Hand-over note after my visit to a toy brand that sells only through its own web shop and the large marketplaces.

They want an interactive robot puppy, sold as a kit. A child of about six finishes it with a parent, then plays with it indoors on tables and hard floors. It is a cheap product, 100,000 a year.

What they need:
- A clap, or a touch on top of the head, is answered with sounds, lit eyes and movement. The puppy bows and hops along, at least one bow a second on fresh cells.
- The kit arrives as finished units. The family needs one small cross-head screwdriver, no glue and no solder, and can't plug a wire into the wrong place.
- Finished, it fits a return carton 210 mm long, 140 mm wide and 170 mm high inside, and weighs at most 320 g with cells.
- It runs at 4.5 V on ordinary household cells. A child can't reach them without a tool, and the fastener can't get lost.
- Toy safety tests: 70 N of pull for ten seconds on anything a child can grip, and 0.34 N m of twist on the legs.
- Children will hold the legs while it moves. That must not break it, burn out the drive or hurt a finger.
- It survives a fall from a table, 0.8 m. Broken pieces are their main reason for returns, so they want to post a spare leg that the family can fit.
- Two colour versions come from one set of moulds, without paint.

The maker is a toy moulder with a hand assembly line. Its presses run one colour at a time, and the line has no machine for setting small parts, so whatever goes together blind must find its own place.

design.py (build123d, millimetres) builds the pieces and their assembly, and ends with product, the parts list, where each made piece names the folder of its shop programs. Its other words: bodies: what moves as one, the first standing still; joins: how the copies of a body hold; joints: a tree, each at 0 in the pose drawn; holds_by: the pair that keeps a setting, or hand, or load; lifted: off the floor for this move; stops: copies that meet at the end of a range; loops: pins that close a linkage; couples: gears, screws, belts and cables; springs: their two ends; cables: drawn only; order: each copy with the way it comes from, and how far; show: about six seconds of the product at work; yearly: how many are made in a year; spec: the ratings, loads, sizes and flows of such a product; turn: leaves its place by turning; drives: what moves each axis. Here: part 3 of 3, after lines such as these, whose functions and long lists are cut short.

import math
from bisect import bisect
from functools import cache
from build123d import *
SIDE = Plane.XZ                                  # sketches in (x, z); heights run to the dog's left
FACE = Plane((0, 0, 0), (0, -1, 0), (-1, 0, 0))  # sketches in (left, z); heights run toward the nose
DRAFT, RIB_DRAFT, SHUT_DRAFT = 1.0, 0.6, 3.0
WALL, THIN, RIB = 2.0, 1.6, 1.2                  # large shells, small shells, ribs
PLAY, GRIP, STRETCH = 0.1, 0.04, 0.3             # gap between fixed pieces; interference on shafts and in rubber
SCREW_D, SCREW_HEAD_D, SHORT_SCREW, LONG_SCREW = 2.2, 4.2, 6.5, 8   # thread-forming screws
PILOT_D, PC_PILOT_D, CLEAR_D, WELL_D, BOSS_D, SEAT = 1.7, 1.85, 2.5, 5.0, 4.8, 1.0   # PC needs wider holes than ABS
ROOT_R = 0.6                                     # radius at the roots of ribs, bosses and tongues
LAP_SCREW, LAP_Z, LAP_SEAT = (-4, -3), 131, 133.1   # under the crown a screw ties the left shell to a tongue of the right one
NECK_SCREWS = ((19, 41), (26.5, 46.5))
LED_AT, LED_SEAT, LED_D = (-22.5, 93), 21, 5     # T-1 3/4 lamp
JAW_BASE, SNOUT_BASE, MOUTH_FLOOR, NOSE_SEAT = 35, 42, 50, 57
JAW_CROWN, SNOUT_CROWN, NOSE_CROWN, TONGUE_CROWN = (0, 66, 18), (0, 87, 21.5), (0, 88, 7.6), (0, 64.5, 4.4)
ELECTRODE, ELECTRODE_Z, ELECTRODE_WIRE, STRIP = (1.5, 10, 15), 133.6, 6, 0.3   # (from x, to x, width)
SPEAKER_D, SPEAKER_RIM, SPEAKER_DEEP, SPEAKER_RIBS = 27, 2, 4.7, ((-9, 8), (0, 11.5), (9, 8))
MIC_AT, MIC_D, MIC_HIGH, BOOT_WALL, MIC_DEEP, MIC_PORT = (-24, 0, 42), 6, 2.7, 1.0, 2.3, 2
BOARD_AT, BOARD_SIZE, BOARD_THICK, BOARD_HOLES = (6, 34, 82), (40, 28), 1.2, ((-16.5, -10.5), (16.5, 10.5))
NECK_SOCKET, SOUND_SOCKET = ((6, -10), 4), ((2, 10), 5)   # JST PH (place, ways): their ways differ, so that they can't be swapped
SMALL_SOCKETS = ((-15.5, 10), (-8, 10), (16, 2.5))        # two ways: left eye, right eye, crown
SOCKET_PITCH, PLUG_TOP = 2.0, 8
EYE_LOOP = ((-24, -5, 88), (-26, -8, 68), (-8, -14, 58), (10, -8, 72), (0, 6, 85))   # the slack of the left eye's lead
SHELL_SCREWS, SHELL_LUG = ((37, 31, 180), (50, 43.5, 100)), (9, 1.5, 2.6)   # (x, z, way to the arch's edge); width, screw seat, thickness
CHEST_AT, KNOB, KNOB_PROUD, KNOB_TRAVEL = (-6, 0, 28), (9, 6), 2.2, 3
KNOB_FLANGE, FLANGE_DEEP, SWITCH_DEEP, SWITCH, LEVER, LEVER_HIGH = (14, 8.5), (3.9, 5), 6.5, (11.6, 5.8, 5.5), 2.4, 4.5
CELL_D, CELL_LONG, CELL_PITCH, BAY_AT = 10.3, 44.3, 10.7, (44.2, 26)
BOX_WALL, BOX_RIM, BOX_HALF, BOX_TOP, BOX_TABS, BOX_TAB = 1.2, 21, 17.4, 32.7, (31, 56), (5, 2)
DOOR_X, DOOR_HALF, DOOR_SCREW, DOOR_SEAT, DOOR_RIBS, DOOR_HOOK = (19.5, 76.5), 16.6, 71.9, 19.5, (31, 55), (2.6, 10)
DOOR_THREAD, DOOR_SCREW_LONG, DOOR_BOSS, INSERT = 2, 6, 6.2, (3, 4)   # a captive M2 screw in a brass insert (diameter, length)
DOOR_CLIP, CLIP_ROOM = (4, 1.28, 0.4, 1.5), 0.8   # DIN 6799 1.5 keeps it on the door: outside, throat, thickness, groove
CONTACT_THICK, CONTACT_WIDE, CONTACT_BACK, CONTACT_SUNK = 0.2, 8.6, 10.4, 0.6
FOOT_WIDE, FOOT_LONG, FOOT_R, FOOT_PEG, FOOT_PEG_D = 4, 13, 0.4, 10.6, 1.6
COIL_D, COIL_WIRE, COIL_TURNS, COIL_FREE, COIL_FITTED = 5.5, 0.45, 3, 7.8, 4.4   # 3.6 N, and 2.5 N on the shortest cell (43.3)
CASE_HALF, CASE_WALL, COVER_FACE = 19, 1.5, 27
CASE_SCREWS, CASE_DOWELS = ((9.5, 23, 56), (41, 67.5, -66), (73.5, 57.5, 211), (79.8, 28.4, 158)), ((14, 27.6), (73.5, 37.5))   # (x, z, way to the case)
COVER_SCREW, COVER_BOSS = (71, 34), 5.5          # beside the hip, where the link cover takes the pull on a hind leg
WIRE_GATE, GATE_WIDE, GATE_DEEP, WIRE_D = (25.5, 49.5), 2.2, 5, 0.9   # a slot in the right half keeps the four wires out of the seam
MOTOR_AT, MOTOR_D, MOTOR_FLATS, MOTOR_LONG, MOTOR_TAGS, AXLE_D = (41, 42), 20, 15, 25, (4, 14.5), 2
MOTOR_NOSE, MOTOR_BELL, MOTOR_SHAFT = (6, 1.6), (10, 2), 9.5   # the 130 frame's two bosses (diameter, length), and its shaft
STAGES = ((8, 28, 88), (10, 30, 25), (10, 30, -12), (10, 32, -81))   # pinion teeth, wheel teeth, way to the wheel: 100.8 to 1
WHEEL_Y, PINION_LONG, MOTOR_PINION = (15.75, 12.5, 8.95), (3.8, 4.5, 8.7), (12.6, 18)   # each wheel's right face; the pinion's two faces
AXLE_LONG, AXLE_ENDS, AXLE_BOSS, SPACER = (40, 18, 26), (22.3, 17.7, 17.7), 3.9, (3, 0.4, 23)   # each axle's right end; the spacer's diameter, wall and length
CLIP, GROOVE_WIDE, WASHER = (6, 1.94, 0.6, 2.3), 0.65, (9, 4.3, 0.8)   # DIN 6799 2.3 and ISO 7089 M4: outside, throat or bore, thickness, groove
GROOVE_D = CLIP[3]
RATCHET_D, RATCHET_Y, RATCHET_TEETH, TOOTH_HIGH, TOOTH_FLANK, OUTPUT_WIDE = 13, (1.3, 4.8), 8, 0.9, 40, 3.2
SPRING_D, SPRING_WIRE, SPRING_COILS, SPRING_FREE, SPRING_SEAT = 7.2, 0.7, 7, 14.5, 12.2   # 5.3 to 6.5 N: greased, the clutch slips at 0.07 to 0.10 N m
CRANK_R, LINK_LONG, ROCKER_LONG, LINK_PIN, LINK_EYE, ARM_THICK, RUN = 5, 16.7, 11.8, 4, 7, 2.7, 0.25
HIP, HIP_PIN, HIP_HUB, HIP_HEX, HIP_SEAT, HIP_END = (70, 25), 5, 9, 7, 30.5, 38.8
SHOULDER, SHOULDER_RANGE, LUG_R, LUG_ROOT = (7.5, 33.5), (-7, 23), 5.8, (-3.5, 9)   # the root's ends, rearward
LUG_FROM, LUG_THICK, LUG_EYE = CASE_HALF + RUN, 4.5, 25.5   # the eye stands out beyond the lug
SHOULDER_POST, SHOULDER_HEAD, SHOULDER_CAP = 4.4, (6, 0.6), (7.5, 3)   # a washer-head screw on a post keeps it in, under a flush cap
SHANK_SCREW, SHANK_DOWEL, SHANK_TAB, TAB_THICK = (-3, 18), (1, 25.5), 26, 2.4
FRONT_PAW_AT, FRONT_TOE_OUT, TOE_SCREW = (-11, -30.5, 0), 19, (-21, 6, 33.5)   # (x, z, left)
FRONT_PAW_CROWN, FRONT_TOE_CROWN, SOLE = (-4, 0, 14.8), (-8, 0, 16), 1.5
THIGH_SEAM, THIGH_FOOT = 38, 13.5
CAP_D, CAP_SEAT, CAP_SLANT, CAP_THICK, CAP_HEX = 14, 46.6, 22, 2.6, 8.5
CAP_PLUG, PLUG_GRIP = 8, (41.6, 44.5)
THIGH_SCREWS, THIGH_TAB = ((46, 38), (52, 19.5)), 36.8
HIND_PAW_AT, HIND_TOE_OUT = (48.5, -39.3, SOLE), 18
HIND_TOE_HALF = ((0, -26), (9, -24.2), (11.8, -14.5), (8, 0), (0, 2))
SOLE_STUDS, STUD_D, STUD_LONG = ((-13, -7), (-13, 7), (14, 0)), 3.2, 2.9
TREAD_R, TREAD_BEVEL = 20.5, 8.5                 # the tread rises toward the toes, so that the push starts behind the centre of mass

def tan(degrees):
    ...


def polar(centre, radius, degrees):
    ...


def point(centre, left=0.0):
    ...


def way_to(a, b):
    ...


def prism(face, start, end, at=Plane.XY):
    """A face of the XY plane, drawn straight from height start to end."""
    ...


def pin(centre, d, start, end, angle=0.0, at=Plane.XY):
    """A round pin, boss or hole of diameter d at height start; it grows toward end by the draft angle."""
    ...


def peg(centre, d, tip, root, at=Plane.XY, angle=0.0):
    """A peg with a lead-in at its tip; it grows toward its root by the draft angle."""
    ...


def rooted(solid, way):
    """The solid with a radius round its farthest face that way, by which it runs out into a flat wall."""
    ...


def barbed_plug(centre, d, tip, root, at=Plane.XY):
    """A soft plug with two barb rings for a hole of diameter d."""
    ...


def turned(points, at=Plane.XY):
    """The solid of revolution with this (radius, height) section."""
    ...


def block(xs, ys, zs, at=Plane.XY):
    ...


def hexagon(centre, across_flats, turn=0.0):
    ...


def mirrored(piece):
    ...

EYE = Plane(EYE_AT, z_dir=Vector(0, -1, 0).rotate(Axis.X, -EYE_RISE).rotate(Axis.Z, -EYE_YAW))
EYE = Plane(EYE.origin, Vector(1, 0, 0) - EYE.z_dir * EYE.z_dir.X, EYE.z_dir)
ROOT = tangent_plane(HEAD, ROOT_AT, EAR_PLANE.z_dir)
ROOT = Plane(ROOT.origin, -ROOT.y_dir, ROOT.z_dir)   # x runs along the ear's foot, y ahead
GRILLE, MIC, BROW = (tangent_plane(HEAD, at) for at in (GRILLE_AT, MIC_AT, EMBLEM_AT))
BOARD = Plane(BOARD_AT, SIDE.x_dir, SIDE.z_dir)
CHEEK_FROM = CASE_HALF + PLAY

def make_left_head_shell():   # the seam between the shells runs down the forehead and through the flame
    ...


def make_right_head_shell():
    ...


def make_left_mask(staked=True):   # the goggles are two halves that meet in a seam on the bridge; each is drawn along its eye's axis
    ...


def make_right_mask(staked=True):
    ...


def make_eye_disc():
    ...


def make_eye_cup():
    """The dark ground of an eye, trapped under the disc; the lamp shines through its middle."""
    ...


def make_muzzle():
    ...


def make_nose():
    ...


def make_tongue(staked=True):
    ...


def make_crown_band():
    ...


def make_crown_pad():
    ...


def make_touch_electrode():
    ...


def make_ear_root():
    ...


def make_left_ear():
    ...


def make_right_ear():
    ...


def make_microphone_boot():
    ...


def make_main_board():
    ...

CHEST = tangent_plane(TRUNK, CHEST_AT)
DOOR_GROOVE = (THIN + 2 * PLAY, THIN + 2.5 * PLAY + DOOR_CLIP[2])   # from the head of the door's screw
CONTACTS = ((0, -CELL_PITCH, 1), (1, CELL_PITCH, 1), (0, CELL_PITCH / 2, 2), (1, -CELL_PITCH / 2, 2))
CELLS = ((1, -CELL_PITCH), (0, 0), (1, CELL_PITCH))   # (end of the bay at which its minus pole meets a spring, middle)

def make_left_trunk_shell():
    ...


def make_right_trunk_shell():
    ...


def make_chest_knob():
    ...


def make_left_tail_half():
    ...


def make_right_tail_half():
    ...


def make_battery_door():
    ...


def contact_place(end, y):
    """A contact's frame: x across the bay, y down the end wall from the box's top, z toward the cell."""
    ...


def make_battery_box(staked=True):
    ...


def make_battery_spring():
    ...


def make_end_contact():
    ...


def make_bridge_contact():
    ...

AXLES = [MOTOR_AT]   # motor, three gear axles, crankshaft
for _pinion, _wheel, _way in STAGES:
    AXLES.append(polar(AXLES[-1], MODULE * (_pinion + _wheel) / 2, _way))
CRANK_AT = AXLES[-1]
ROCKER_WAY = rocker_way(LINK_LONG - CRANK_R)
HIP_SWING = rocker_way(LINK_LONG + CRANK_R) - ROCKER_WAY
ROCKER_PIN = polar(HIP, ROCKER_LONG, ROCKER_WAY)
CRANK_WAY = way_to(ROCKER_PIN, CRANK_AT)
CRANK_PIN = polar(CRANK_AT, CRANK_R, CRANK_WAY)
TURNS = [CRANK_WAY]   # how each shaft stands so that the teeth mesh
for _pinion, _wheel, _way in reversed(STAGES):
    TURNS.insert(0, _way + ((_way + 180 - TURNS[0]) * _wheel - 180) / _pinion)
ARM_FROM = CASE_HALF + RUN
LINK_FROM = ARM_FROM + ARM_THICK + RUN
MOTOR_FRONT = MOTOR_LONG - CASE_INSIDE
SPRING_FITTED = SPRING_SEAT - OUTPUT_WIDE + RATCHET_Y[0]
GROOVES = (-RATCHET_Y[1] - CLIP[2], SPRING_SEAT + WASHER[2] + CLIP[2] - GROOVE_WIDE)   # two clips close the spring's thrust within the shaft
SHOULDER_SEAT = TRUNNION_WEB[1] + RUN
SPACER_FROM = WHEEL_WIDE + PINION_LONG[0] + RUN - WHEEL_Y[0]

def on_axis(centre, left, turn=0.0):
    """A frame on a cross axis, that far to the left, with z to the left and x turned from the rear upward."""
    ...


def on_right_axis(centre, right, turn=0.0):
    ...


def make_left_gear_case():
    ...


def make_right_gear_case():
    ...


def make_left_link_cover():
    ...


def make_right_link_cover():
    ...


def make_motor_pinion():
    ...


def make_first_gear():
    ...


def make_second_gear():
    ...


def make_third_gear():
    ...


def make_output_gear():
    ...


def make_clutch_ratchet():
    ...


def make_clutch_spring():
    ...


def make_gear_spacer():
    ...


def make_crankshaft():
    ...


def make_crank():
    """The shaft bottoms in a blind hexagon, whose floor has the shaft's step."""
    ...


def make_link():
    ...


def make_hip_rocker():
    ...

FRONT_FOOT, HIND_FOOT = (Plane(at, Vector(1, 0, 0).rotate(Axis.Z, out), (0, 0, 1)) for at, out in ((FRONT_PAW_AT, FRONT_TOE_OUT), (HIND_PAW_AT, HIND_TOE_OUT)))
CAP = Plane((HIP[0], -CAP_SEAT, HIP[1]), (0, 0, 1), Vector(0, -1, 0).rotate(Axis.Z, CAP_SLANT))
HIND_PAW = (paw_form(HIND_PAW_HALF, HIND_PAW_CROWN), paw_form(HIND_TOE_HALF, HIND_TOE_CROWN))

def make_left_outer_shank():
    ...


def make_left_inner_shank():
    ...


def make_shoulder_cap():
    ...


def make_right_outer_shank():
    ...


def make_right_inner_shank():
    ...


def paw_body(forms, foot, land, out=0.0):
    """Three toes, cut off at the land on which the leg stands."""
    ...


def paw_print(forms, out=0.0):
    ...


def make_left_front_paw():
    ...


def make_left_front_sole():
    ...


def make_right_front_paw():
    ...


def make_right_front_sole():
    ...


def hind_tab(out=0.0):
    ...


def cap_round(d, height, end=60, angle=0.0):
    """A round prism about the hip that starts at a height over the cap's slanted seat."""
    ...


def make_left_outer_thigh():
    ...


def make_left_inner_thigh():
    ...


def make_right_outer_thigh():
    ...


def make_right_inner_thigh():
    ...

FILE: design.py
def make_hip_cap():
    with BuildPart() as cap:
        add(cap_round(CAP_D, 0) - cap_round(CAP_D + 1, CAP_THICK))
        fillet(cap.faces().sort_by(Axis(CAP.origin, CAP.z_dir))[-1].edges(), 0.7)
        add(prism(hexagon(HIP, CAP_HEX, 30), THIGH_SEAM, 60, SIDE) & cap_round(CAP_D, CAP_THICK - 0.8), mode=Mode.SUBTRACT)
        add([barbed_plug(HIP, CAP_PLUG, *PLUG_GRIP, SIDE), pin(HIP, CAP_PLUG + STRETCH / 2, PLUG_GRIP[1], 55, DRAFT, SIDE) - cap_round(CAP_D, 0.5)])
        add(pin(HIP, WELL_D, 55, THIGH_SEAM, RIB_DRAFT, SIDE) - cap_round(CAP_D, 0), mode=Mode.SUBTRACT)
    return cap.part


HIND_LAND = Plane.XY.offset(THIGH_FOOT)


def on_stud_root(point):
    """Whether a point lies where the boss of a sole's stud meets the paw's roof."""
    x, y, z = HIND_FOOT.to_local_coords(point)
    return STUD_LONG < z < THIGH_FOOT - SOLE - THIN / 2 and any(math.dist((x, y), at) < STUD_D for at in SOLE_STUDS)


@cache
def make_left_hind_paw():
    with BuildPart() as paw:
        add(paw_body(HIND_PAW, HIND_FOOT, HIND_LAND))
        with BuildPart(mode=Mode.SUBTRACT):   # the room inside
            add(paw_body(HIND_PAW, HIND_FOOT, HIND_LAND, -THIN))
            add([pin(at, STUD_D + 2.4, 0, 15, DRAFT, HIND_FOOT) for at in SOLE_STUDS], mode=Mode.SUBTRACT)
        fillet([edge for edge in paw.edges() if all(on_stud_root(edge @ t) for t in (0, 0.5, 1))], ROOT_R)
        add([pin(at, STUD_D, -1, STUD_LONG, 0, HIND_FOOT) + pin(at, STUD_D, STUD_LONG, 9, -DRAFT, HIND_FOOT) for at in SOLE_STUDS], mode=Mode.SUBTRACT)
        add(rooted(hind_tab() & block((0, 100), (-60, 0), (0, 20), HIND_LAND), (0, 0, -1)))
        add(pin(THIGH_SCREWS[1], CLEAR_D, 30, 45, 0, SIDE), mode=Mode.SUBTRACT)
    return paw.part


def make_right_hind_paw():
    return mirrored(make_left_hind_paw())


def make_hind_sole():
    with BuildPart() as sole:
        add(prism(paw_print(HIND_PAW, 0.3), -SOLE, 0))
        bevel = turned(((TREAD_R, -SOLE), (TREAD_R + 8, -SOLE), (TREAD_R + 8, 8 * tan(TREAD_BEVEL) - SOLE)))
        add(bevel & block((-40, 0), (-40, 40), (-5, 5)), mode=Mode.SUBTRACT)
        add([barbed_plug(at, STUD_D, STUD_LONG, 0) for at in SOLE_STUDS])
    return sole.part


# ================================================================ bought parts
def screw_body(section, top):
    """A turned screw with a cross recess in its head."""
    with BuildPart(mode=Mode.PRIVATE) as screw:
        add(turned(section))
        with BuildSketch(Plane.XY.offset(top)):
            Rectangle(2.2, 0.5)
            Rectangle(0.5, 2.2)
        extrude(amount=-0.9, mode=Mode.SUBTRACT)
    return screw.part


def make_screw(long):
    """Pan-head screw for plastics, 2.2 mm."""
    r, head = SCREW_D / 2, SCREW_HEAD_D / 2
    return screw_body(((0, -long), (0.2, -long), (r, 1.76 - long), (r, 0), (head, 0), (head, 1.06), (1.4, 1.83), (0, 1.83)), 1.83)


def make_shoulder_screw():
    """The same with a washer head."""
    r, head, (d, thick) = SCREW_D / 2, SCREW_HEAD_D / 2, SHOULDER_HEAD
    return screw_body(((0, -SHORT_SCREW), (0.6, -SHORT_SCREW), (r, 0.8 - SHORT_SCREW), (r, 0), (d / 2, 0), (d / 2, thick), (head, thick), (head, 1.3), (1.4, 2), (0, 2)), 2)


def make_door_screw():
    """Pan-head machine screw, grooved for its clip."""
    r, neck, (near, far) = DOOR_THREAD / 2, DOOR_CLIP[3] / 2, DOOR_GROOVE
    return screw_body(((0, -DOOR_SCREW_LONG), (r - 0.25, -DOOR_SCREW_LONG), (r, 0.25 - DOOR_SCREW_LONG), (r, -far), (neck, -far), (neck, -near), (r, -near), (r, 0),
                       (2 * r, 0), (2 * r, 0.7), (1.2, 1.6), (0, 1.6)), 1.6)


def make_door_insert():
    d, long = INSERT
    with BuildPart() as insert:
        Cylinder(d / 2, long, align=(Align.CENTER, Align.CENTER, Align.MAX))
        Hole(DOOR_THREAD / 2)
    return insert.part


def make_axle(long):
    """ISO 2338 pin."""
    with BuildPart() as axle:
        Cylinder(AXLE_D / 2, long, align=(Align.CENTER, Align.CENTER, Align.MIN))
        chamfer(axle.edges().filter_by(GeomType.CIRCLE), 0.2)
    return axle.part


def make_clip(d, throat, thick, groove):
    with BuildPart() as clip:
        with BuildSketch():
            Circle(d / 2)
            Circle(groove / 2, mode=Mode.SUBTRACT)
            Rectangle(d, throat, align=(Align.MIN, Align.CENTER), mode=Mode.SUBTRACT)
        extrude(amount=thick)
    return clip.part


def make_washer():
    d, bore, thick = WASHER
    with BuildPart() as washer:
        Cylinder(d / 2, thick, align=(Align.CENTER, Align.CENTER, Align.MIN))
        Hole(bore / 2)
    return washer.part


def make_cell():
    r, shoulder = CELL_D / 2, CELL_LONG - 1.2
    with BuildPart() as cell:
        add(turned(((0, 0), (r - 0.4, 0), (r, 0.5), (r, shoulder - 0.5), (r - 0.4, shoulder), (1.85, shoulder), (1.85, CELL_LONG), (0, CELL_LONG))))
    return cell.part


def make_led():
    with BuildPart() as led:
        add(turned(((0, 0), (2.9, 0), (2.9, 1), (LED_D / 2, 1), (LED_D / 2, 6.1), (0, 6.1))))
        with Locations((0, 0, 6.1)):
            Sphere(LED_D / 2, arc_size1=0, align=(Align.CENTER, Align.CENTER, Align.MIN))
        Box(3, 0.5, 4, align=(Align.CENTER, Align.CENTER, Align.MAX))
    return led.part


def make_motor_can():
    """130-size can motor: the front face is z = 0 and the shaft points up."""
    tag_x, tag_y = MOTOR_TAGS
    with BuildPart() as can:
        with BuildSketch():
            Circle(MOTOR_D / 2)
            Rectangle(MOTOR_D, MOTOR_FLATS, mode=Mode.INTERSECT)
        extrude(amount=-MOTOR_LONG)
        add([pin((0, 0), MOTOR_NOSE[0], 0, MOTOR_NOSE[1]), pin((0, 0), MOTOR_BELL[0], -MOTOR_LONG, -MOTOR_LONG - MOTOR_BELL[1])])
        with Locations(*((x, -MOTOR_FLATS / 2, -MOTOR_FRONT - tag_y) for x in (-tag_x, tag_x))):
            Box(1.6, 4, 0.4)
        Hole(AXLE_D / 2 + 0.03)
    return can.part


def make_motor_rotor():   # the straight knurl under the pinion is drawn plain
    with BuildPart() as rotor:
        add(peg((0, 0), AXLE_D, MOTOR_SHAFT, -MOTOR_LONG - MOTOR_BELL[1]))
    return rotor.part


def make_switch_body():
    """Slide switch with three tags: its face is z = 0."""
    long, wide, deep = SWITCH
    with BuildPart() as body:
        Box(long, wide, deep, align=(Align.CENTER, Align.CENTER, Align.MAX))
        with Locations((0, 0, -deep)), GridLocations(KNOB_TRAVEL, 0, 3, 1):
            Box(0.4, 1.4, 3, align=(Align.CENTER, Align.CENTER, Align.MAX))
        Box(LEVER + KNOB_TRAVEL, LEVER + PLAY, 2, align=(Align.CENTER, Align.CENTER, Align.MAX), mode=Mode.SUBTRACT)
        with Locations((0, 0, -0.6)):
            Box(long - 1, wide - 1.4, 2.1, align=(Align.CENTER, Align.CENTER, Align.MAX), mode=Mode.SUBTRACT)
    return body.part


def make_switch_slider():
    with BuildPart() as slider:
        add(block((-LEVER / 2, LEVER / 2), (-LEVER / 2, LEVER / 2), (-1, LEVER_HIGH)))
        with Locations((0, 0, -0.65)):
            Box(SWITCH[0] - 1.2 - KNOB_TRAVEL, SWITCH[1] - 1.5, 2, align=(Align.CENTER, Align.CENTER, Align.MAX))
    return slider.part


def make_speaker():
    r = SPEAKER_D / 2
    with BuildPart() as speaker:
        add(turned(((0, -1), (4, -1.6), (r - 1.5, -0.4), (r - 1.5, 0), (r, 0), (r, -SPEAKER_RIM), (r - 4, -SPEAKER_RIM), (6.5, -4), (6.5, -6.5), (0, -6.5))))
        with Locations((0, -8, -SPEAKER_RIM)), GridLocations(4, 0, 2, 1):
            Box(1.5, 0.4, 3, align=(Align.CENTER, Align.CENTER, Align.MAX))
    return speaker.part


def make_microphone():
    with BuildPart() as microphone:
        Cylinder(MIC_D / 2, MIC_HIGH, align=(Align.CENTER, Align.CENTER, Align.MAX))
        with Locations((0, 0, -MIC_HIGH)), GridLocations(2, 0, 2, 1):
            Cylinder(0.3, 1.5, align=(Align.CENTER, Align.CENTER, Align.MAX))
    return microphone.part


def make_socket(ways):
    """JST PH, top entry; the pins stand on the x axis."""
    half = ways * SOCKET_PITCH / 2
    with BuildPart() as socket:
        add(block((-half - 0.95, half + 0.95), (-2.8, 1.7), (0, 6)))
        add([block((-half - 0.45, half + 0.45), (-2.3, 1.2), (1.5, 6)), block((-0.6 * half - 0.1, 0.6 * half + 0.1), (1, 2), (1.5, 6))], mode=Mode.SUBTRACT)
        with GridLocations(SOCKET_PITCH, 0, ways, 1):
            Cylinder(0.3, 3, align=(Align.CENTER, Align.CENTER, Align.MAX))
    return socket.part


def make_plug(ways):
    half = ways * SOCKET_PITCH / 2
    with BuildPart() as plug:
        add([block((-half - 0.47, half + 0.47), (-2.32, 1.22), (1.5, 6)), block((-0.6 * half, 0.6 * half), (1, 1.7), (2, 6)), block((-half - 0.9, half + 0.9), (-2.8, 1.7), (6, PLUG_TOP))])
    return plug.part


# ================================================================ places
def flipped(place):
    """The same place on the dog's right, for a piece that is symmetric about its own XZ plane."""
    frame = Plane(place) if isinstance(place, Location) else place
    origin, x_dir, z_dir = (Vector(v.X, -v.Y, v.Z) for v in (frame.origin, frame.x_dir, frame.z_dir))
    return Plane(origin, x_dir, z_dir).location


def pair(place):
    return [place if isinstance(place, Location) else place.location, flipped(place)]


def inward(centre, left):
    """The place of a screw on the left whose head faces the dog's middle."""
    return on_right_axis(centre, -left)


def spot(frame, *local):
    return tuple(frame.from_local_coords(local))


SWITCH_PLACE, SPEAKER_PLACE, MIC_PLACE = CHEST.offset(-SWITCH_DEEP), GRILLE.offset(-SPEAKER_DEEP), MIC.offset(-MIC_DEEP)
NECK_PLACE, SOUND_PLACE, *SMALL_PLACES = (BOARD.location * Location((*at, BOARD_THICK)) for at in (NECK_SOCKET[0], SOUND_SOCKET[0], *SMALL_SOCKETS))
DOOR_PLACE = Location((DOOR_SCREW, 0, DOOR_SEAT - THIN), (180, 0, 0))
SWITCH_OFF = Location((0, KNOB_TRAVEL / 2, 0))
COIL_PLACES = [contact_place(end, y).location * Location((0, BOX_TOP - BAY_AT[1], CONTACT_THICK)) for end, y in CELLS]
SHORT_SCREWS = [*(on_axis(at, WALL) for at in CASE_SCREWS),                                       # 1 to 4: gear case
                *(p for at in NECK_SCREWS for p in pair(on_axis(at, CHEEK_FROM + WALL))),         # 5 to 8: neck
                *(BOARD.location * Location((*at, BOARD_THICK)) for at in BOARD_HOLES),           # 9, 10: board
                FACE.location * Location((*NOSE_CROWN[:2], NOSE_SEAT - THIN), (180, 0, 0)),       # 11: nose
                Location((*LAP_SCREW, LAP_SEAT)),                                                 # 12: top of the head
                *pair(inward(TOE_SCREW, TOE_SCREW[2] - 2.2 - PLAY - THIN)),                       # 13, 14: front soles
                *pair(on_axis(COVER_SCREW, COVER_FACE))]                                          # 15, 16: link covers
LONG_SCREWS = [*(p for at in SHELL_SCREWS for p in pair(on_axis(at, COVER_FACE + SHELL_LUG[1]))),   # 1 to 4: trunk shells
               *pair(inward(SHANK_SCREW, SHANK_TAB - PLAY - SEAT)),                               # 5, 6: shanks
               *(p for at, seat in zip(THIGH_SCREWS, (THIGH_SEAM, THIGH_TAB - PLAY)) for p in pair(inward(at, seat - SEAT))),  # 7 to 10: thighs
               *pair(on_axis(HIP, HIP_END + PLAY + THIN))]                                        # 11, 12: hips

if __name__ == "__main__":
    eye_disc, eye_cup, ear_root, led, cell = make_eye_disc(), make_eye_cup(), make_ear_root(), make_led(), make_cell()
    small_socket, small_plug = make_socket(2), make_plug(2)
    crank, link, rocker, cap, hind_sole = make_crank(), make_link(), make_hip_rocker(), make_hip_cap(), make_hind_sole()
    end_contact, bridge_contact, short_screw, long_screw = make_end_contact(), make_bridge_contact(), make_screw(SHORT_SCREW), make_screw(LONG_SCREW)
    clip, battery_spring, shoulder_screw, shoulder_cap = make_clip(*CLIP), make_battery_spring(), make_shoulder_screw(), make_shoulder_cap()
    assembly = Compound(children=[
        Location() * make_right_gear_case(),  # Right gear case-1
        Location() * make_left_gear_case(),  # Left gear case-1
        Location() * make_left_link_cover(),  # Left link cover-1
        Location() * make_right_link_cover(),  # Right link cover-1
        on_right_axis(MOTOR_AT, MOTOR_FRONT) * make_motor_can(),  # Motor can-1
        on_right_axis(MOTOR_AT, MOTOR_FRONT) * make_motor_rotor(),  # Motor rotor-1
        on_axis(MOTOR_AT, -MOTOR_PINION[1], TURNS[0]) * make_motor_pinion(),  # Motor pinion-1
        on_axis(AXLES[1], -AXLE_ENDS[0]) * make_axle(AXLE_LONG[0]),  # First axle-1
        on_axis(AXLES[2], -AXLE_ENDS[1]) * make_axle(AXLE_LONG[1]),  # Second axle-1
        on_axis(AXLES[3], -AXLE_ENDS[2]) * make_axle(AXLE_LONG[2]),  # Third axle-1
        on_axis(AXLES[1], -WHEEL_Y[0], TURNS[1]) * make_first_gear(),  # First gear-1
        on_axis(AXLES[1], SPACER_FROM) * make_gear_spacer(),  # Gear spacer-1
        on_axis(AXLES[2], -WHEEL_Y[1], TURNS[2]) * make_second_gear(),  # Second gear-1
        on_axis(AXLES[3], -WHEEL_Y[2], TURNS[3]) * make_third_gear(),  # Third gear-1
        on_axis(CRANK_AT, -RATCHET_Y[0], CRANK_WAY) * make_output_gear(),  # Output gear-1
        on_axis(CRANK_AT, -RATCHET_Y[0], CRANK_WAY) * make_clutch_ratchet(),  # Clutch ratchet-1
        on_axis(CRANK_AT, SPRING_SEAT - SPRING_FITTED) * make_clutch_spring(),  # Clutch spring-1
        on_axis(CRANK_AT, SPRING_SEAT) * make_washer(),  # Washer-1
        *[on_axis(CRANK_AT, left) * clip for left in (GROOVES[0], SPRING_SEAT + WASHER[2])],  # Clip
        on_axis(CRANK_AT, 0, CRANK_WAY) * make_crankshaft(),  # Crankshaft-1
        *[place * crank for place in pair(on_axis(CRANK_AT, ARM_FROM, CRANK_WAY))],  # Crank
        *[place * link for place in pair(on_axis(ROCKER_PIN, LINK_FROM, CRANK_WAY))],  # Link
        *[place * rocker for place in pair(on_axis(HIP, ARM_FROM, ROCKER_WAY))],  # Hip rocker
        Location() * make_battery_box(),  # Battery box-1
        *[contact_place(end, y).location * end_contact for end, y, _ in CONTACTS[:2]],  # End contact
        *[contact_place(end, y).location * bridge_contact for end, y, _ in CONTACTS[2:]],  # Bridge contact
        *[place * battery_spring for place in COIL_PLACES],  # Battery spring
        *[place * Location((0, 0, COIL_FITTED)) * cell for place in COIL_PLACES],  # Cell
        Location() * make_battery_door(),  # Battery door-1
        DOOR_PLACE * make_door_screw(),  # Door screw-1
        DOOR_PLACE * Location((0, 0, -DOOR_GROOVE[0] - DOOR_CLIP[2])) * make_clip(*DOOR_CLIP),  # Door clip-1
        DOOR_PLACE * Location((0, 0, -THIN - CLIP_ROOM)) * make_door_insert(),  # Door insert-1
        SWITCH_PLACE.location * make_switch_body(),  # Switch body-1
        SWITCH_OFF * SWITCH_PLACE.location * make_switch_slider(),  # Switch slider-1
        SWITCH_OFF * CHEST.location * make_chest_knob(),  # Chest knob-1
        Location() * make_left_trunk_shell(),  # Left trunk shell-1
        Location() * make_right_trunk_shell(),  # Right trunk shell-1
        Location() * make_left_tail_half(),  # Left tail half-1
        Location() * make_right_tail_half(),  # Right tail half-1
        Location() * make_left_head_shell(),  # Left head shell-1
        Location() * make_right_head_shell(),  # Right head shell-1
        Location() * make_left_mask(),  # Left mask-1
        Location() * make_right_mask(),  # Right mask-1
        *[place * eye_cup for place in pair(EYE)],  # Eye cup
        *[place * eye_disc for place in pair(EYE)],  # Eye disc
        *[place * led for place in pair(on_axis(LED_AT, LED_SEAT - 1))],  # Eye lamp
        Location() * make_muzzle(),  # Muzzle-1
        Location() * make_nose(),  # Nose-1
        Location() * make_tongue(),  # Tongue-1
        Location() * make_crown_band(),  # Crown band-1
        Location() * make_crown_pad(),  # Crown pad-1
        Location((0, 0, ELECTRODE_Z)) * make_touch_electrode(),  # Touch electrode-1
        *[place * ear_root for place in pair(ROOT)],  # Ear root
        Location() * make_left_ear(),  # Left ear-1
        Location() * make_right_ear(),  # Right ear-1
        BOARD.location * make_main_board(),  # Main board-1
        NECK_PLACE * make_socket(NECK_SOCKET[1]),  # Socket-1
        NECK_PLACE * make_plug(NECK_SOCKET[1]),  # Plug-1
        SOUND_PLACE * make_socket(SOUND_SOCKET[1]),  # Sound socket-1
        SOUND_PLACE * make_plug(SOUND_SOCKET[1]),  # Sound plug-1
        *[place * small_socket for place in SMALL_PLACES],  # Small socket
        *[place * small_plug for place in SMALL_PLACES],  # Small plug
        SPEAKER_PLACE.location * make_speaker(),  # Speaker-1
        MIC_PLACE.location * make_microphone_boot(),  # Microphone boot-1
        MIC_PLACE.offset(-BOOT_WALL).location * make_microphone(),  # Microphone-1
        Location() * make_left_outer_shank(),  # Left outer shank-1
        Location() * make_left_inner_shank(),  # Left inner shank-1
        Location() * make_left_front_paw(),  # Left front paw-1
        Location() * make_left_front_sole(),  # Left front sole-1
        Location() * make_right_outer_shank(),  # Right outer shank-1
        Location() * make_right_inner_shank(),  # Right inner shank-1
        Location() * make_right_front_paw(),  # Right front paw-1
        Location() * make_right_front_sole(),  # Right front sole-1
        *[place * shoulder_screw for place in pair(on_axis(SHOULDER, SHOULDER_SEAT))],  # Shoulder screw
        *[place * shoulder_cap for place in pair(on_axis(SHOULDER, LUG_EYE))],  # Shoulder cap
        Location() * make_left_outer_thigh(),  # Left outer thigh-1
        Location() * make_left_inner_thigh(),  # Left inner thigh-1
        Location() * make_left_hind_paw(),  # Left hind paw-1
        Location() * make_right_outer_thigh(),  # Right outer thigh-1
        Location() * make_right_inner_thigh(),  # Right inner thigh-1
        Location() * make_right_hind_paw(),  # Right hind paw-1
        *[place * cap for place in (Location(), Location((0, 0, 2 * HIP[1]), (180, 0, 0)))],  # Hip cap
        *[place * hind_sole for place in pair(HIND_FOOT)],  # Hind sole
        *[place * short_screw for place in SHORT_SCREWS],  # Short screw
        *[place * long_screw for place in LONG_SCREWS],  # Long screw
    ])


# ================================================================ product
WHITE, GREY, TURQUOISE, BLACK, NATURAL = "#f4f4f6 plastic", "#777a84 plastic", "#22b8cf plastic", "#17171a plastic", "#efe9d6 plastic"
MOTOR = "130 brushed DC motor 4.5 V 1.5 W, 5 ohm winding, 10,000 rpm free, knurled shaft"
ACROSS, LEFT, RIGHT, UP, DOWN, AHEAD, BEHIND = [0, -1, 0], [0, -1, 0], [0, 1, 0], [0, 0, 1], [0, 0, -1], [-1, 0, 0], [1, 0, 0]
SIDES = (("Left", 1, LEFT, RIGHT), ("Right", 2, RIGHT, LEFT))   # name, number of the copy, outward, inward
SPRUNG = ("Bridge contact-2", "Bridge contact-1", "End contact-2")   # the plates that carry a battery spring
PLUGGED = [("Plug-1", "Socket-1"), ("Sound plug-1", "Sound socket-1"), *((f"Small plug-{k + 1}", f"Small socket-{k + 1}") for k in range(len(SMALL_SOCKETS)))]


def made(material, finish, *names, **words):
    return {name: {"folder": name.lower().replace(" ", "_"), "material": material, "finish": finish, **words} for name in names}


def handed(*names):
    return [f"{side} {name}" for name in names for side in ("Left", "Right")]


def copies(count, *names):
    return [f"{name}-{k + 1}" for name in names for k in range(count)]


def bow(crank):
    """How far the hind toes tip the trunk about the shoulders, up to their stop, when the crank has turned so far."""
    at = polar(CRANK_AT, CRANK_R, CRANK_WAY + crank)
    span = math.dist(HIP, at)
    swing = way_to(HIP, at) + math.degrees(math.acos((span ** 2 + ROCKER_LONG ** 2 - LINK_LONG ** 2) / (2 * span * ROCKER_LONG))) - ROCKER_WAY
    toe = (HIND_PAW_AT[0] + HIND_TOE_HALF[0][1], 0)
    toe = polar(HIP, math.dist(HIP, toe), way_to(HIP, toe) + swing)
    return min(-math.degrees(math.asin(SHOULDER[1] / math.dist(SHOULDER, toe))) - way_to(SHOULDER, toe), SHOULDER_RANGE[1])


def put(what, way=None, travel=20):
    step = {"put": [what] if isinstance(what, str) else list(what)}
    return {**step, "from": list(way), "travel": travel} if way else step


def on_side(way, number):
    return [way.X, way.Y * (1 if number == 1 else -1), way.Z]


def lead(colour, *points):
    """A wire through these points; one that is given as (point, direction) passes it that way."""
    places = [Vector(p[0] if len(p) == 2 else p) for p in points]
    ways = [Vector(p[1]) if len(p) == 2 else (places[min(i + 1, len(places) - 1)] - places[i]).normalized() + (places[i] - places[i - 1]).normalized() if 0 < i < len(places) - 1
            else places[max(i, 1)] - places[max(i, 1) - 1] for i, p in enumerate(points)]
    return {"d": WIRE_D, "finish": f"{colour} plastic", "through": [["trunk", list(p), list(way.normalized())] for p, way in zip(places, ways)]}


def to_plug(place, way, ways):
    """The last two points of a wire that ends in one of a plug's ways."""
    return [(spot(Plane(place), (way - (ways + 1) / 2) * SOCKET_PITCH, -0.5, PLUG_TOP + rise), RIGHT) for rise in (3, 0)]


def through_neck(way):
    """The run of one of the four neck wires from the case's gate to the board."""
    y, along = way * 0.98, (-0.66, 0, 0.75)
    x, z = WIRE_GATE
    return [((x + 1.6, y, z - 1.8), along), ((x - 3, y, z + 3.4), along), (x - 12 + y, 2 + y, z + 13), *to_plug(NECK_PLACE, way, NECK_SOCKET[1])]


def switch_tag(k):
    return spot(SWITCH_PLACE, k * KNOB_TRAVEL, 0, -SWITCH[2] - 3)


def contact_tag(number):
    return spot(contact_place(*CONTACTS[number][:2]), 0, -CONTACT_THICK - WIRE_D / 2, FOOT_PEG / 2)


def motor_tag(side):
    return MOTOR_AT[0] + side * MOTOR_TAGS[0], -MOTOR_TAGS[1], MOTOR_AT[1] + MOTOR_FLATS / 2 + 2


def lamp_lead(side, leg):
    return (LED_AT[0] + leg * 1.25, side * (LED_SEAT - 5), LED_AT[1]), (0, -side, 0)


def head_steps():
    steps = []
    for side, n, outward, inner in SIDES[::-1]:
        steps.append({"group": f"{side.lower()} skull", "steps": [
            put(f"{side} head shell-1"), put(f"Ear root-{n}", on_side(-ROOT.z_dir, n), 25), put(f"{side} ear-1", on_side(ROOT.z_dir, n), 25), put(f"Eye lamp-{n}", inner, 25),
            *(put(copy, on_side(EYE.z_dir, n)) for copy in (f"Eye cup-{n}", f"Eye disc-{n}", f"{side} mask-1"))]})
    steps += [
        {"group": "board", "steps": [put("Main board-1"), put([socket for _, socket in PLUGGED], LEFT)]},
        {"group": "microphone", "steps": [put("Microphone boot-1"), put("Microphone-1", -MIC.z_dir)]},
        {"group": "muzzle", "steps": [put("Muzzle-1"), put("Nose-1", AHEAD), put("Short screw-11", BEHIND), put("Tongue-1", AHEAD)]}]
    return [*steps, {"group": "right head", "steps": [
        put("@right skull"), put("@board", LEFT, 45), put(["Short screw-9", "Short screw-10"], LEFT, 45), put("Speaker-1", LEFT), put("@microphone", LEFT),
        put("Touch electrode-1", UP), put(["Sound plug-1", "Small plug-2", "Small plug-3"], LEFT, 35)]}]


def head_closing():
    """The head is closed round the gear case, after the neck's wires and the left eye's long lead are plugged in. The crown carries no wire."""
    return [put("@right head", RIGHT, 50), put(["Short screw-6", "Short screw-8"], RIGHT, 35), put(["Plug-1", "Small plug-1"], LEFT, 35),
            put("@left skull", LEFT, 50), put(["Short screw-5", "Short screw-7"], LEFT, 35), put("Short screw-12", UP),
            put("@muzzle", AHEAD), put("Crown band-1", UP), put("Crown pad-1", UP)]


def leg_steps(side, n, outward, inner):
    return [
        {"group": f"{side.lower()} front leg", "steps": [
            put(f"{side} front paw-1"), put(f"{side} front sole-1", DOWN), put(f"Short screw-{12 + n}", inner, 25),
            put(f"{side} outer shank-1", outward), put(f"{side} inner shank-1", inner), put(f"Long screw-{4 + n}", inner)]},
        {"group": f"{side.lower()} hind leg", "steps": [
            put(f"{side} hind paw-1"), put(f"Hind sole-{n}", DOWN), put(f"{side} outer thigh-1", outward), put(f"{side} inner thigh-1", inner),
            put([f"Long screw-{6 + n}", f"Long screw-{8 + n}"], inner)]}]


product = {
    "name": "Interactive robot puppy",
    "yearly": 100000,
    "pieces": {
        **made("ABS", WHITE, *handed("head shell", "outer shank", "inner shank", "front sole", "outer thigh", "inner thigh"), "Ear root"),
        **made("TPE", WHITE, "Hip cap", "Shoulder cap"),
        **made("ABS", GREY, *handed("trunk shell"), "Muzzle", "Battery door"),
        **made("ABS", TURQUOISE, *handed("tail half", "front paw", "hind paw"), "Crown band", "Crown pad", "Chest knob"),
        **made("ABS", TURQUOISE, *handed("mask"), set=True),
        **made("PC", BLACK, *handed("gear case", "link cover")),
        **made("PC", BLACK, "Battery box", set=True),
        **made("ABS", BLACK, "Nose"),
        **made("ABS", "#d81e28 plastic", "Tongue", set=True),
        **made("TPE", GREY, *handed("ear")),
        **made("ABS", "#1e1d14 plastic", "Eye cup"),
        **made("PC", "clear", "Eye disc"),
        **made("TPE", "black rubber", "Hind sole"),
        **made("rubber", "black rubber", "Microphone boot"),
        **made("acetal (POM)", NATURAL, "Motor pinion", "Second gear", "Output gear", "Crank", "Hip rocker"),
        **made("PA6", NATURAL, "First gear", "Third gear", "Clutch ratchet", "Link"),
        **made("free-cutting steel 11SMnPb30", "zinc steel", "Crankshaft"),
        **made("spring steel", "steel", "Clutch spring"),
        **made("phosphor bronze", "nickel", "End contact", "Bridge contact"),
        **made("spring steel", "nickel", "Battery spring"),
        **made("brass C260", "brass", "Touch electrode", "Gear spacer"),
        **made("FR4", "green plastic", "Main board"),
        "Motor can": {"bought": MOTOR, "material": "steel", "finish": "zinc steel", "grams": 16.2},
        "Motor rotor": {"bought": MOTOR, "material": "steel", "finish": "steel", "grams": 0.8},
        "Switch body": {"bought": "slide switch SPDT 6 V 1.5 A", "material": "steel", "finish": "zinc steel", "grams": 0.8},
        "Switch slider": {"bought": "slide switch SPDT 6 V 1.5 A", "material": "acetal (POM)", "finish": BLACK, "grams": 0.1},
        "Speaker": {"bought": "speaker 27 mm 8 ohm 0.5 W", "material": "steel", "finish": "zinc steel", "grams": 5},
        "Microphone": {"bought": "electret microphone 6 x 2.7", "material": "aluminium", "finish": "aluminium", "grams": 0.3},
        "Socket": {"bought": "JST PH socket B4B-PH-K 2 A", "material": "PA6", "finish": NATURAL, "grams": 0.3},
        "Plug": {"bought": "JST PH plug PHR-4 2 A", "material": "PA6", "finish": WHITE, "grams": 0.2},
        "Sound socket": {"bought": "JST PH socket B5B-PH-K 2 A", "material": "PA6", "finish": NATURAL, "grams": 0.35},
        "Sound plug": {"bought": "JST PH plug PHR-5 2 A", "material": "PA6", "finish": WHITE, "grams": 0.25},
        "Small socket": {"bought": "JST PH socket B2B-PH-K 2 A", "material": "PA6", "finish": NATURAL, "grams": 0.2},
        "Small plug": {"bought": "JST PH plug PHR-2 2 A", "material": "PA6", "finish": WHITE, "grams": 0.1},
        "Eye lamp": {"bought": "LED 5"},   # colour-changing
        "Cell": {"bought": "CELL AAA"},
        **{f"{name} axle": {"bought": f"ISO2338 {AXLE_D}x{long}"} for name, long in zip(("First", "Second", "Third"), AXLE_LONG)},
        "Clip": {"bought": f"DIN6799 {GROOVE_D}"},
        "Door clip": {"bought": f"DIN6799 {DOOR_CLIP[3]}"},
        "Door insert": {"bought": f"INSERT M{DOOR_THREAD}x{INSERT[1]}"},
        "Door screw": {"bought": f"captive pan-head screw M{DOOR_THREAD} x {DOOR_SCREW_LONG}, grooved", "material": "steel", "finish": "zinc steel", "grams": 0.27,
                       "threads": [{"male": True, "d": DOOR_THREAD, "pitch": 0.4, "from": [0, 0, -DOOR_GROOVE[1]], "to": [0, 0, -DOOR_SCREW_LONG]}]},

        "Shoulder screw": {"bought": f"washer-head screw for plastics {SCREW_D} x {SHORT_SCREW}", "material": "steel", "finish": "zinc steel", "grams": 0.43,
                           "threads": [{"male": True, "d": SCREW_D, "pitch": -0.98, "from": [0, 0, 0], "to": [0, 0, -SHORT_SCREW]}]},
        "Washer": {"bought": "ISO7089 M4"},
        "Short screw": {"bought": f"TAPPING {SCREW_D}x{SHORT_SCREW}"},
        "Long screw": {"bought": f"TAPPING {SCREW_D}x{LONG_SCREW}"},
    },
    "bodies": {   # the trunk bows about the shoulders, over the front paws
        **{f"{side.lower()} front leg": [f"{side} inner shank-1", f"{side} outer shank-1", f"{side} front paw-1", f"{side} front sole-1",
                                         f"Long screw-{4 + n}", f"Short screw-{12 + n}", f"Shoulder cap-{n}"] for side, n, _, _ in SIDES},
        "trunk": [*copies(1, *handed("gear case", "link cover", "trunk shell", "tail half", "head shell", "mask", "ear"), "Motor can", "First axle", "Second axle", "Third axle",
                          "Battery box", "Battery door", "Switch body", "Muzzle", "Nose", "Tongue", "Crown band", "Crown pad", "Touch electrode", "Main board", "Speaker",
                          "Microphone", "Microphone boot", "Gear spacer", "Door screw", "Door clip", "Door insert", "Socket", "Plug", "Sound socket", "Sound plug"),
                  *copies(2, "End contact", "Bridge contact", "Eye cup", "Eye disc", "Eye lamp", "Ear root", "Shoulder screw"),
                  *copies(3, "Cell", "Battery spring", "Small socket", "Small plug"), *copies(12, "Short screw"), "Short screw-15", "Short screw-16", *copies(4, "Long screw")],
        "rotor": ["Motor rotor-1", "Motor pinion-1"],
        "first gear": ["First gear-1"], "second gear": ["Second gear-1"], "third gear": ["Third gear-1"],
        "crank": ["Crankshaft-1", "Output gear-1", "Clutch ratchet-1", "Clutch spring-1", "Washer-1", *copies(2, "Clip", "Crank")],   # the output gear is loose on the shaft, and slips when a leg is held
        "slider": ["Switch slider-1", "Chest knob-1"],
        **{f"{side.lower()} link": [f"Link-{n}"] for side, n, _, _ in SIDES},
        **{f"{side.lower()} hind leg": [f"Hip rocker-{n}", f"{side} outer thigh-1", f"{side} inner thigh-1", f"{side} hind paw-1", f"Hind sole-{n}", f"Hip cap-{n}",
                                        *(f"Long screw-{k + n}" for k in (6, 8, 10))] for side, n, _, _ in SIDES},
    },
    "joins": [
        *([a, b, "press"] for a, b in (("Motor pinion-1", "Motor rotor-1"), ("Microphone-1", "Microphone boot-1"), ("Chest knob-1", "Switch slider-1"))),
        ["Door insert-1", "Battery box-1", "press"],   # knurled, set with heat
        *([copy, "Crankshaft-1", "press"] for copy in ("Clutch ratchet-1", "Crank-1", "Crank-2")),   # the hexagon drives them; clip and link covers keep them on
        *([a, b, "press"] for side, n, _, _ in SIDES for a, b in ((f"Hip cap-{n}", f"{side} outer thigh-1"), (f"Hind sole-{n}", f"{side} hind paw-1"),
                                                                 (f"Shoulder cap-{n}", f"{side} inner shank-1"))),   # barbed
        *([copy, f"{side} head shell-1", "snap"] for side, *_ in SIDES for copy in ("Muzzle-1", "Crown band-1", "Crown pad-1")),
        *([f"{side} mask-1", f"{side} head shell-1", "stake"] for side, *_ in SIDES),
        *([f"{side} ear-1", f"Ear root-{n}", "snap"] for side, n, _, _ in SIDES),
        ["Tongue-1", "Muzzle-1", "stake"], *(["Battery box-1", plate, "stake"] for plate in copies(2, "End contact", "Bridge contact")),
        ["Left tail half-1", "Right tail half-1", "glue"], ["Touch electrode-1", "Right head shell-1", "glue"],
        *([f"Ear root-{n}", f"{side} head shell-1", "glue"] for side, n, _, _ in SIDES),   # solvent-welded on the flange, which also takes the pull
        *([f"Eye lamp-{n}", f"{side} head shell-1", "glue"] for side, n, _, _ in SIDES),
        *([f"Battery spring-{n}", plate, "solder"] for n, plate in enumerate(SPRUNG, 1)),
        *([socket, "Main board-1", "solder"] for _, socket in PLUGGED),
        *([plug, socket, "press"] for plug, socket in PLUGGED),   # held by the plug's own friction lock
    ],
    "joints": [
        # The shoulders have no drive: the hind legs' push and the weight swing them. Below 0 they go only with the haunches off the floor.
        *({"name": f"{side} shoulder", "type": "hinge", "on": on, "moves": moves, "at": point(SHOULDER, way * LUG_FROM), "axis": [0, -way, 0], "range": list(SHOULDER_RANGE),
           "holds_by": "load", "lifted": True} for side, way, on, moves in (("left", 1, "left front leg", "trunk"), ("right", -1, "trunk", "right front leg"))),
        {"name": "crank", "type": "hinge", "on": "trunk", "moves": "crank", "at": point(CRANK_AT), "axis": ACROSS},
        *({"name": name, "type": "hinge", "on": "trunk", "moves": name, "at": point(at), "axis": ACROSS} for name, at in zip(("rotor", "first gear", "second gear", "third gear"), AXLES)),
        *(joint for side, way in (("left", 1), ("right", -1)) for joint in (
            {"name": f"{side} hip", "type": "hinge", "on": "trunk", "moves": f"{side} hind leg", "at": point(HIP, way * HIP_SEAT), "axis": ACROSS, "range": [0, round(HIP_SWING, 1)]},
            {"name": f"{side} crank pin", "type": "hinge", "on": "crank", "moves": f"{side} link", "at": point(CRANK_PIN, way * LINK_FROM), "axis": ACROSS})),
        {"name": "power", "type": "slide", "on": "trunk", "moves": "slider", "at": list(SWITCH_PLACE.origin), "axis": LEFT, "range": [0, KNOB_TRAVEL],
         "holds_by": ["Switch slider-1", "Switch body-1"]},
    ],
    "stops": [*({"joint": f"{side.lower()} shoulder", "at": end, "between": [f"{side} inner shank-1", f"{side} gear case-1"]} for side, *_ in SIDES for end in SHOULDER_RANGE),
              *({"joint": "power", "at": end, "between": ["Switch slider-1", "Switch body-1"]} for end in (0, KNOB_TRAVEL))],
    "loops": [{"between": [f"{side} link", f"{side} hind leg"], "at": point(ROCKER_PIN, way * LINK_FROM), "axis": ACROSS} for side, way in (("left", 1), ("right", -1))],
    "couples": [{"follows": follows, "drive": drive, "ratio": -wheel / pinion, "between": between} for (pinion, wheel, _), follows, drive, between in zip(
        STAGES[::-1], ("third gear", "second gear", "first gear", "rotor"), ("crank", "third gear", "second gear", "first gear"),
        (["Third gear-1", "Output gear-1"], ["Second gear-1", "Third gear-1"], ["First gear-1", "Second gear-1"], ["Motor pinion-1", "First gear-1"]))],
    "springs": [{"copy": "Clutch spring-1", "from": ["crank", point(CRANK_AT, SPRING_SEAT - SPRING_FITTED)], "to": ["crank", point(CRANK_AT, SPRING_SEAT)]},
                *({"copy": f"Battery spring-{n}", "from": ["trunk", list(place.position)], "to": ["trunk", list(Plane(place).offset(COIL_FITTED).origin)]} for n, place in enumerate(COIL_PLACES, 1))],
    # The motor gives 3.9 mN m an ampere and idles on 0.08 A; the cells and wiring add 1 ohm; 100.8 to 1 at 60%. The crank runs free at 586 degrees a second,
    # at 525 on average while it hops (the dog would rear from about 650), and at 360 under the rated torque. The clutch sets the peak.
    "drives": [{"joint": "crank", "by": ["Motor can-1", "Motor rotor-1"], "rated": 0.06, "peak": 0.07, "speed": 525}],
    # Main rail: 4.5 V from three AAA cells, 0.15 A walking, 0.35 A in the push, 0.75 A at the start and 0.33 A more in a bark, through the chest switch,
    # a MOSFET that blocks cells put in backwards, and a 1.1 A resettable fuse. It feeds the motor, the lamps and the voice chip.
    # Logic rail: 4.3 V, 3 mA, behind a diode and a reservoir; the controller works down to 1.8 V. Microphone rail: 2.5 V, 0.6 mA, regulated and filtered.
    # Plug (neck, four ways): plus, minus, and the motor on its MOSFET and flyback diode.
    # Sound plug (five ways): the microphone on its amplifier, an empty way, the speaker on the voice chip.
    # Small plugs 1 and 2: the eye lamps, 15 mA each, on their transistor; the left lead is 120 long, for the open head. Small plug 3: the crown electrode.
    # The chest switch is the only stop; there is no brake and no encoder.
    "cables": [
        lead("red", contact_tag(0), (18, -6.5, 36.6), (12, -3.5, 37.2), switch_tag(-1)),
        lead("red", switch_tag(0), (17, 0.5, 37.5), (26, 1, 41.5), *through_neck(1)),
        lead("black", contact_tag(1), (59, 13.5, 34.2), (52, 12, 33.7), (34, 11, 33.7), (27.5, 6, 39), *through_neck(4)),
        lead("yellow", motor_tag(-1), (35, -9, 53), (31, -3, 48.5), (29.3, 1, 45.3), *through_neck(2)),
        lead("blue", motor_tag(1), (43.5, -9, 54.5), (37, 1, 54.5), (31.5, 4.5, 49), (29.6, 3, 45.5), *through_neck(3)),
        *(lead(colour, lamp_lead(-1, leg), *((x + leg, y, z) for x, y, z in EYE_LOOP), *to_plug(SMALL_PLACES[0], way, 2)) for colour, leg, way in (("red", -1, 1), ("black", 1, 2))),
        *(lead(colour, lamp_lead(1, leg), (LED_AT[0] + 10, 8 + leg, LED_AT[1] + 4), *to_plug(SMALL_PLACES[1], way, 2)) for colour, leg, way in (("red", 1, 1), ("black", -1, 2))),
        *(lead("white", (spot(SPEAKER_PLACE, u, -8, -SPEAKER_RIM - 3), tuple(-GRILLE.z_dir)), (15 + u / 2, 10, 97), *to_plug(SOUND_PLACE, way, SOUND_SOCKET[1])) for u, way in ((-2, 4), (2, 5))),
        *(lead(colour, (spot(MIC_PLACE, u, 0, -BOOT_WALL - MIC_HIGH - 1.5), tuple(-MIC.z_dir)), (-6 + u, 6 + u, 74), *to_plug(SOUND_PLACE, way, SOUND_SOCKET[1]))
          for colour, u, way in (("green", -1, 1), ("black", 1, 2))),
        lead("green", ((ELECTRODE_WIRE, WIRE_D / 2, ELECTRODE_Z), DOWN), ((ELECTRODE_WIRE, WIRE_D / 2, 127), DOWN), (4, 4, 108), (12, 6, 86), *to_plug(SMALL_PLACES[2], 1, 2)),
    ],
    "order": [
        *head_steps(), *leg_steps(*SIDES[0]), *leg_steps(*SIDES[1]),
        {"group": "tail", "steps": [put("Right tail half-1"), put("Left tail half-1", LEFT)]},
        *({"group": f"sprung contact {n}", "steps": [put(plate), put(f"Battery spring-{n}", (AHEAD if end else BEHIND))]} for n, plate, (end, _) in zip((1, 2, 3), SPRUNG, CELLS)),
        {"group": "battery bay", "steps": [put("Battery box-1"), put("Door insert-1", DOWN), put("End contact-1", UP), *(put(f"@sprung contact {n}", UP) for n in (1, 2, 3))]},
        {"group": "door", "steps": [put("Battery door-1"), put("Door screw-1", DOWN), put("Door clip-1", AHEAD)]},
        {"group": "motor", "steps": [put(["Motor can-1", "Motor rotor-1"]), put("Motor pinion-1", RIGHT)]},
        {"group": "clutch", "steps": [put("Crankshaft-1"), put("Clip-1", AHEAD), put("Clutch ratchet-1", LEFT, 35), put("Output gear-1", LEFT, 35),
                                      put("Clutch spring-1", LEFT, 30), put("Washer-1", LEFT), put("Clip-2", AHEAD)]},
        put("Right gear case-1"), put(["First axle-1", "Second axle-1", "Third axle-1"], LEFT, 25),
        put("First gear-1", LEFT, 40), put("Second gear-1", LEFT, 40), put("Gear spacer-1", LEFT, 35), put("@motor", LEFT, 45), put("Third gear-1", LEFT, 40),
        # The right crank lies on an anvil with its closed face while the shaft is pressed home.
        put("Crank-2", RIGHT), put("@clutch", LEFT, 45), put("@battery bay", LEFT, 45), put(["Switch body-1", "Switch slider-1"], LEFT, 30), put("@tail", LEFT, 30),
        put("Left gear case-1", LEFT, 35), put([f"Short screw-{k}" for k in (1, 2, 3, 4)], LEFT, 30), put("Crank-1", LEFT),
        *(put(copy, outward, 25) for side, n, outward, _ in SIDES for copy in (f"Hip rocker-{n}", f"Link-{n}", f"{side} link cover-1", f"Short screw-{14 + n}")),
        put("Chest knob-1", CHEST.z_dir), *head_closing(),
        *(step for side, n, outward, _ in SIDES[::-1] for step in (put(f"{side} trunk shell-1", outward, 55), put([f"Long screw-{n}", f"Long screw-{2 + n}"], outward))),
        *(put(copy, outward, 25) for side, n, outward, _ in SIDES for copy in (
            f"@{side.lower()} front leg", f"Shoulder screw-{n}", f"Shoulder cap-{n}", f"@{side.lower()} hind leg", f"Long screw-{10 + n}", f"Hip cap-{n}")),
        put(["Cell-1", "Cell-2", "Cell-3"], DOWN, 30),
        # The captive screw draws the door shut about its hook.
        {"put": ["@door"], "turn": {"at": [DOOR_X[0], 0, DOOR_SEAT], "axis": RIGHT, "angle": 5}, "path": [[3, 0, -0.5], [0, 0, -25]]},
    ],
    "show": [
        {"move": {"power": KNOB_TRAVEL}, "seconds": 0.5},
        {"light": True, "seconds": 0.5},
        *({"move": {"crank": turn, **dict.fromkeys(("left shoulder", "right shoulder"), round(bow(turn), 1))}, "seconds": 0.085, "steady": True} for turn in range(45, 2521, 45)),
    ],
    "spec": {"grams": 290,
             "size": [None, None, 150], "volts": 4.5,
             "loads": [   # the torque and pull tests for toys
                 *({"joint": joint, "newton_metres": 0.34} for joint in ("left shoulder", "right shoulder")),
                 {"on": "Left tail half-1", "newtons": 70, "way": BEHIND}, {"on": "Muzzle-1", "newtons": 70, "way": AHEAD},
                 {"on": "Right front paw-1", "newtons": 70, "way": RIGHT}]},
}
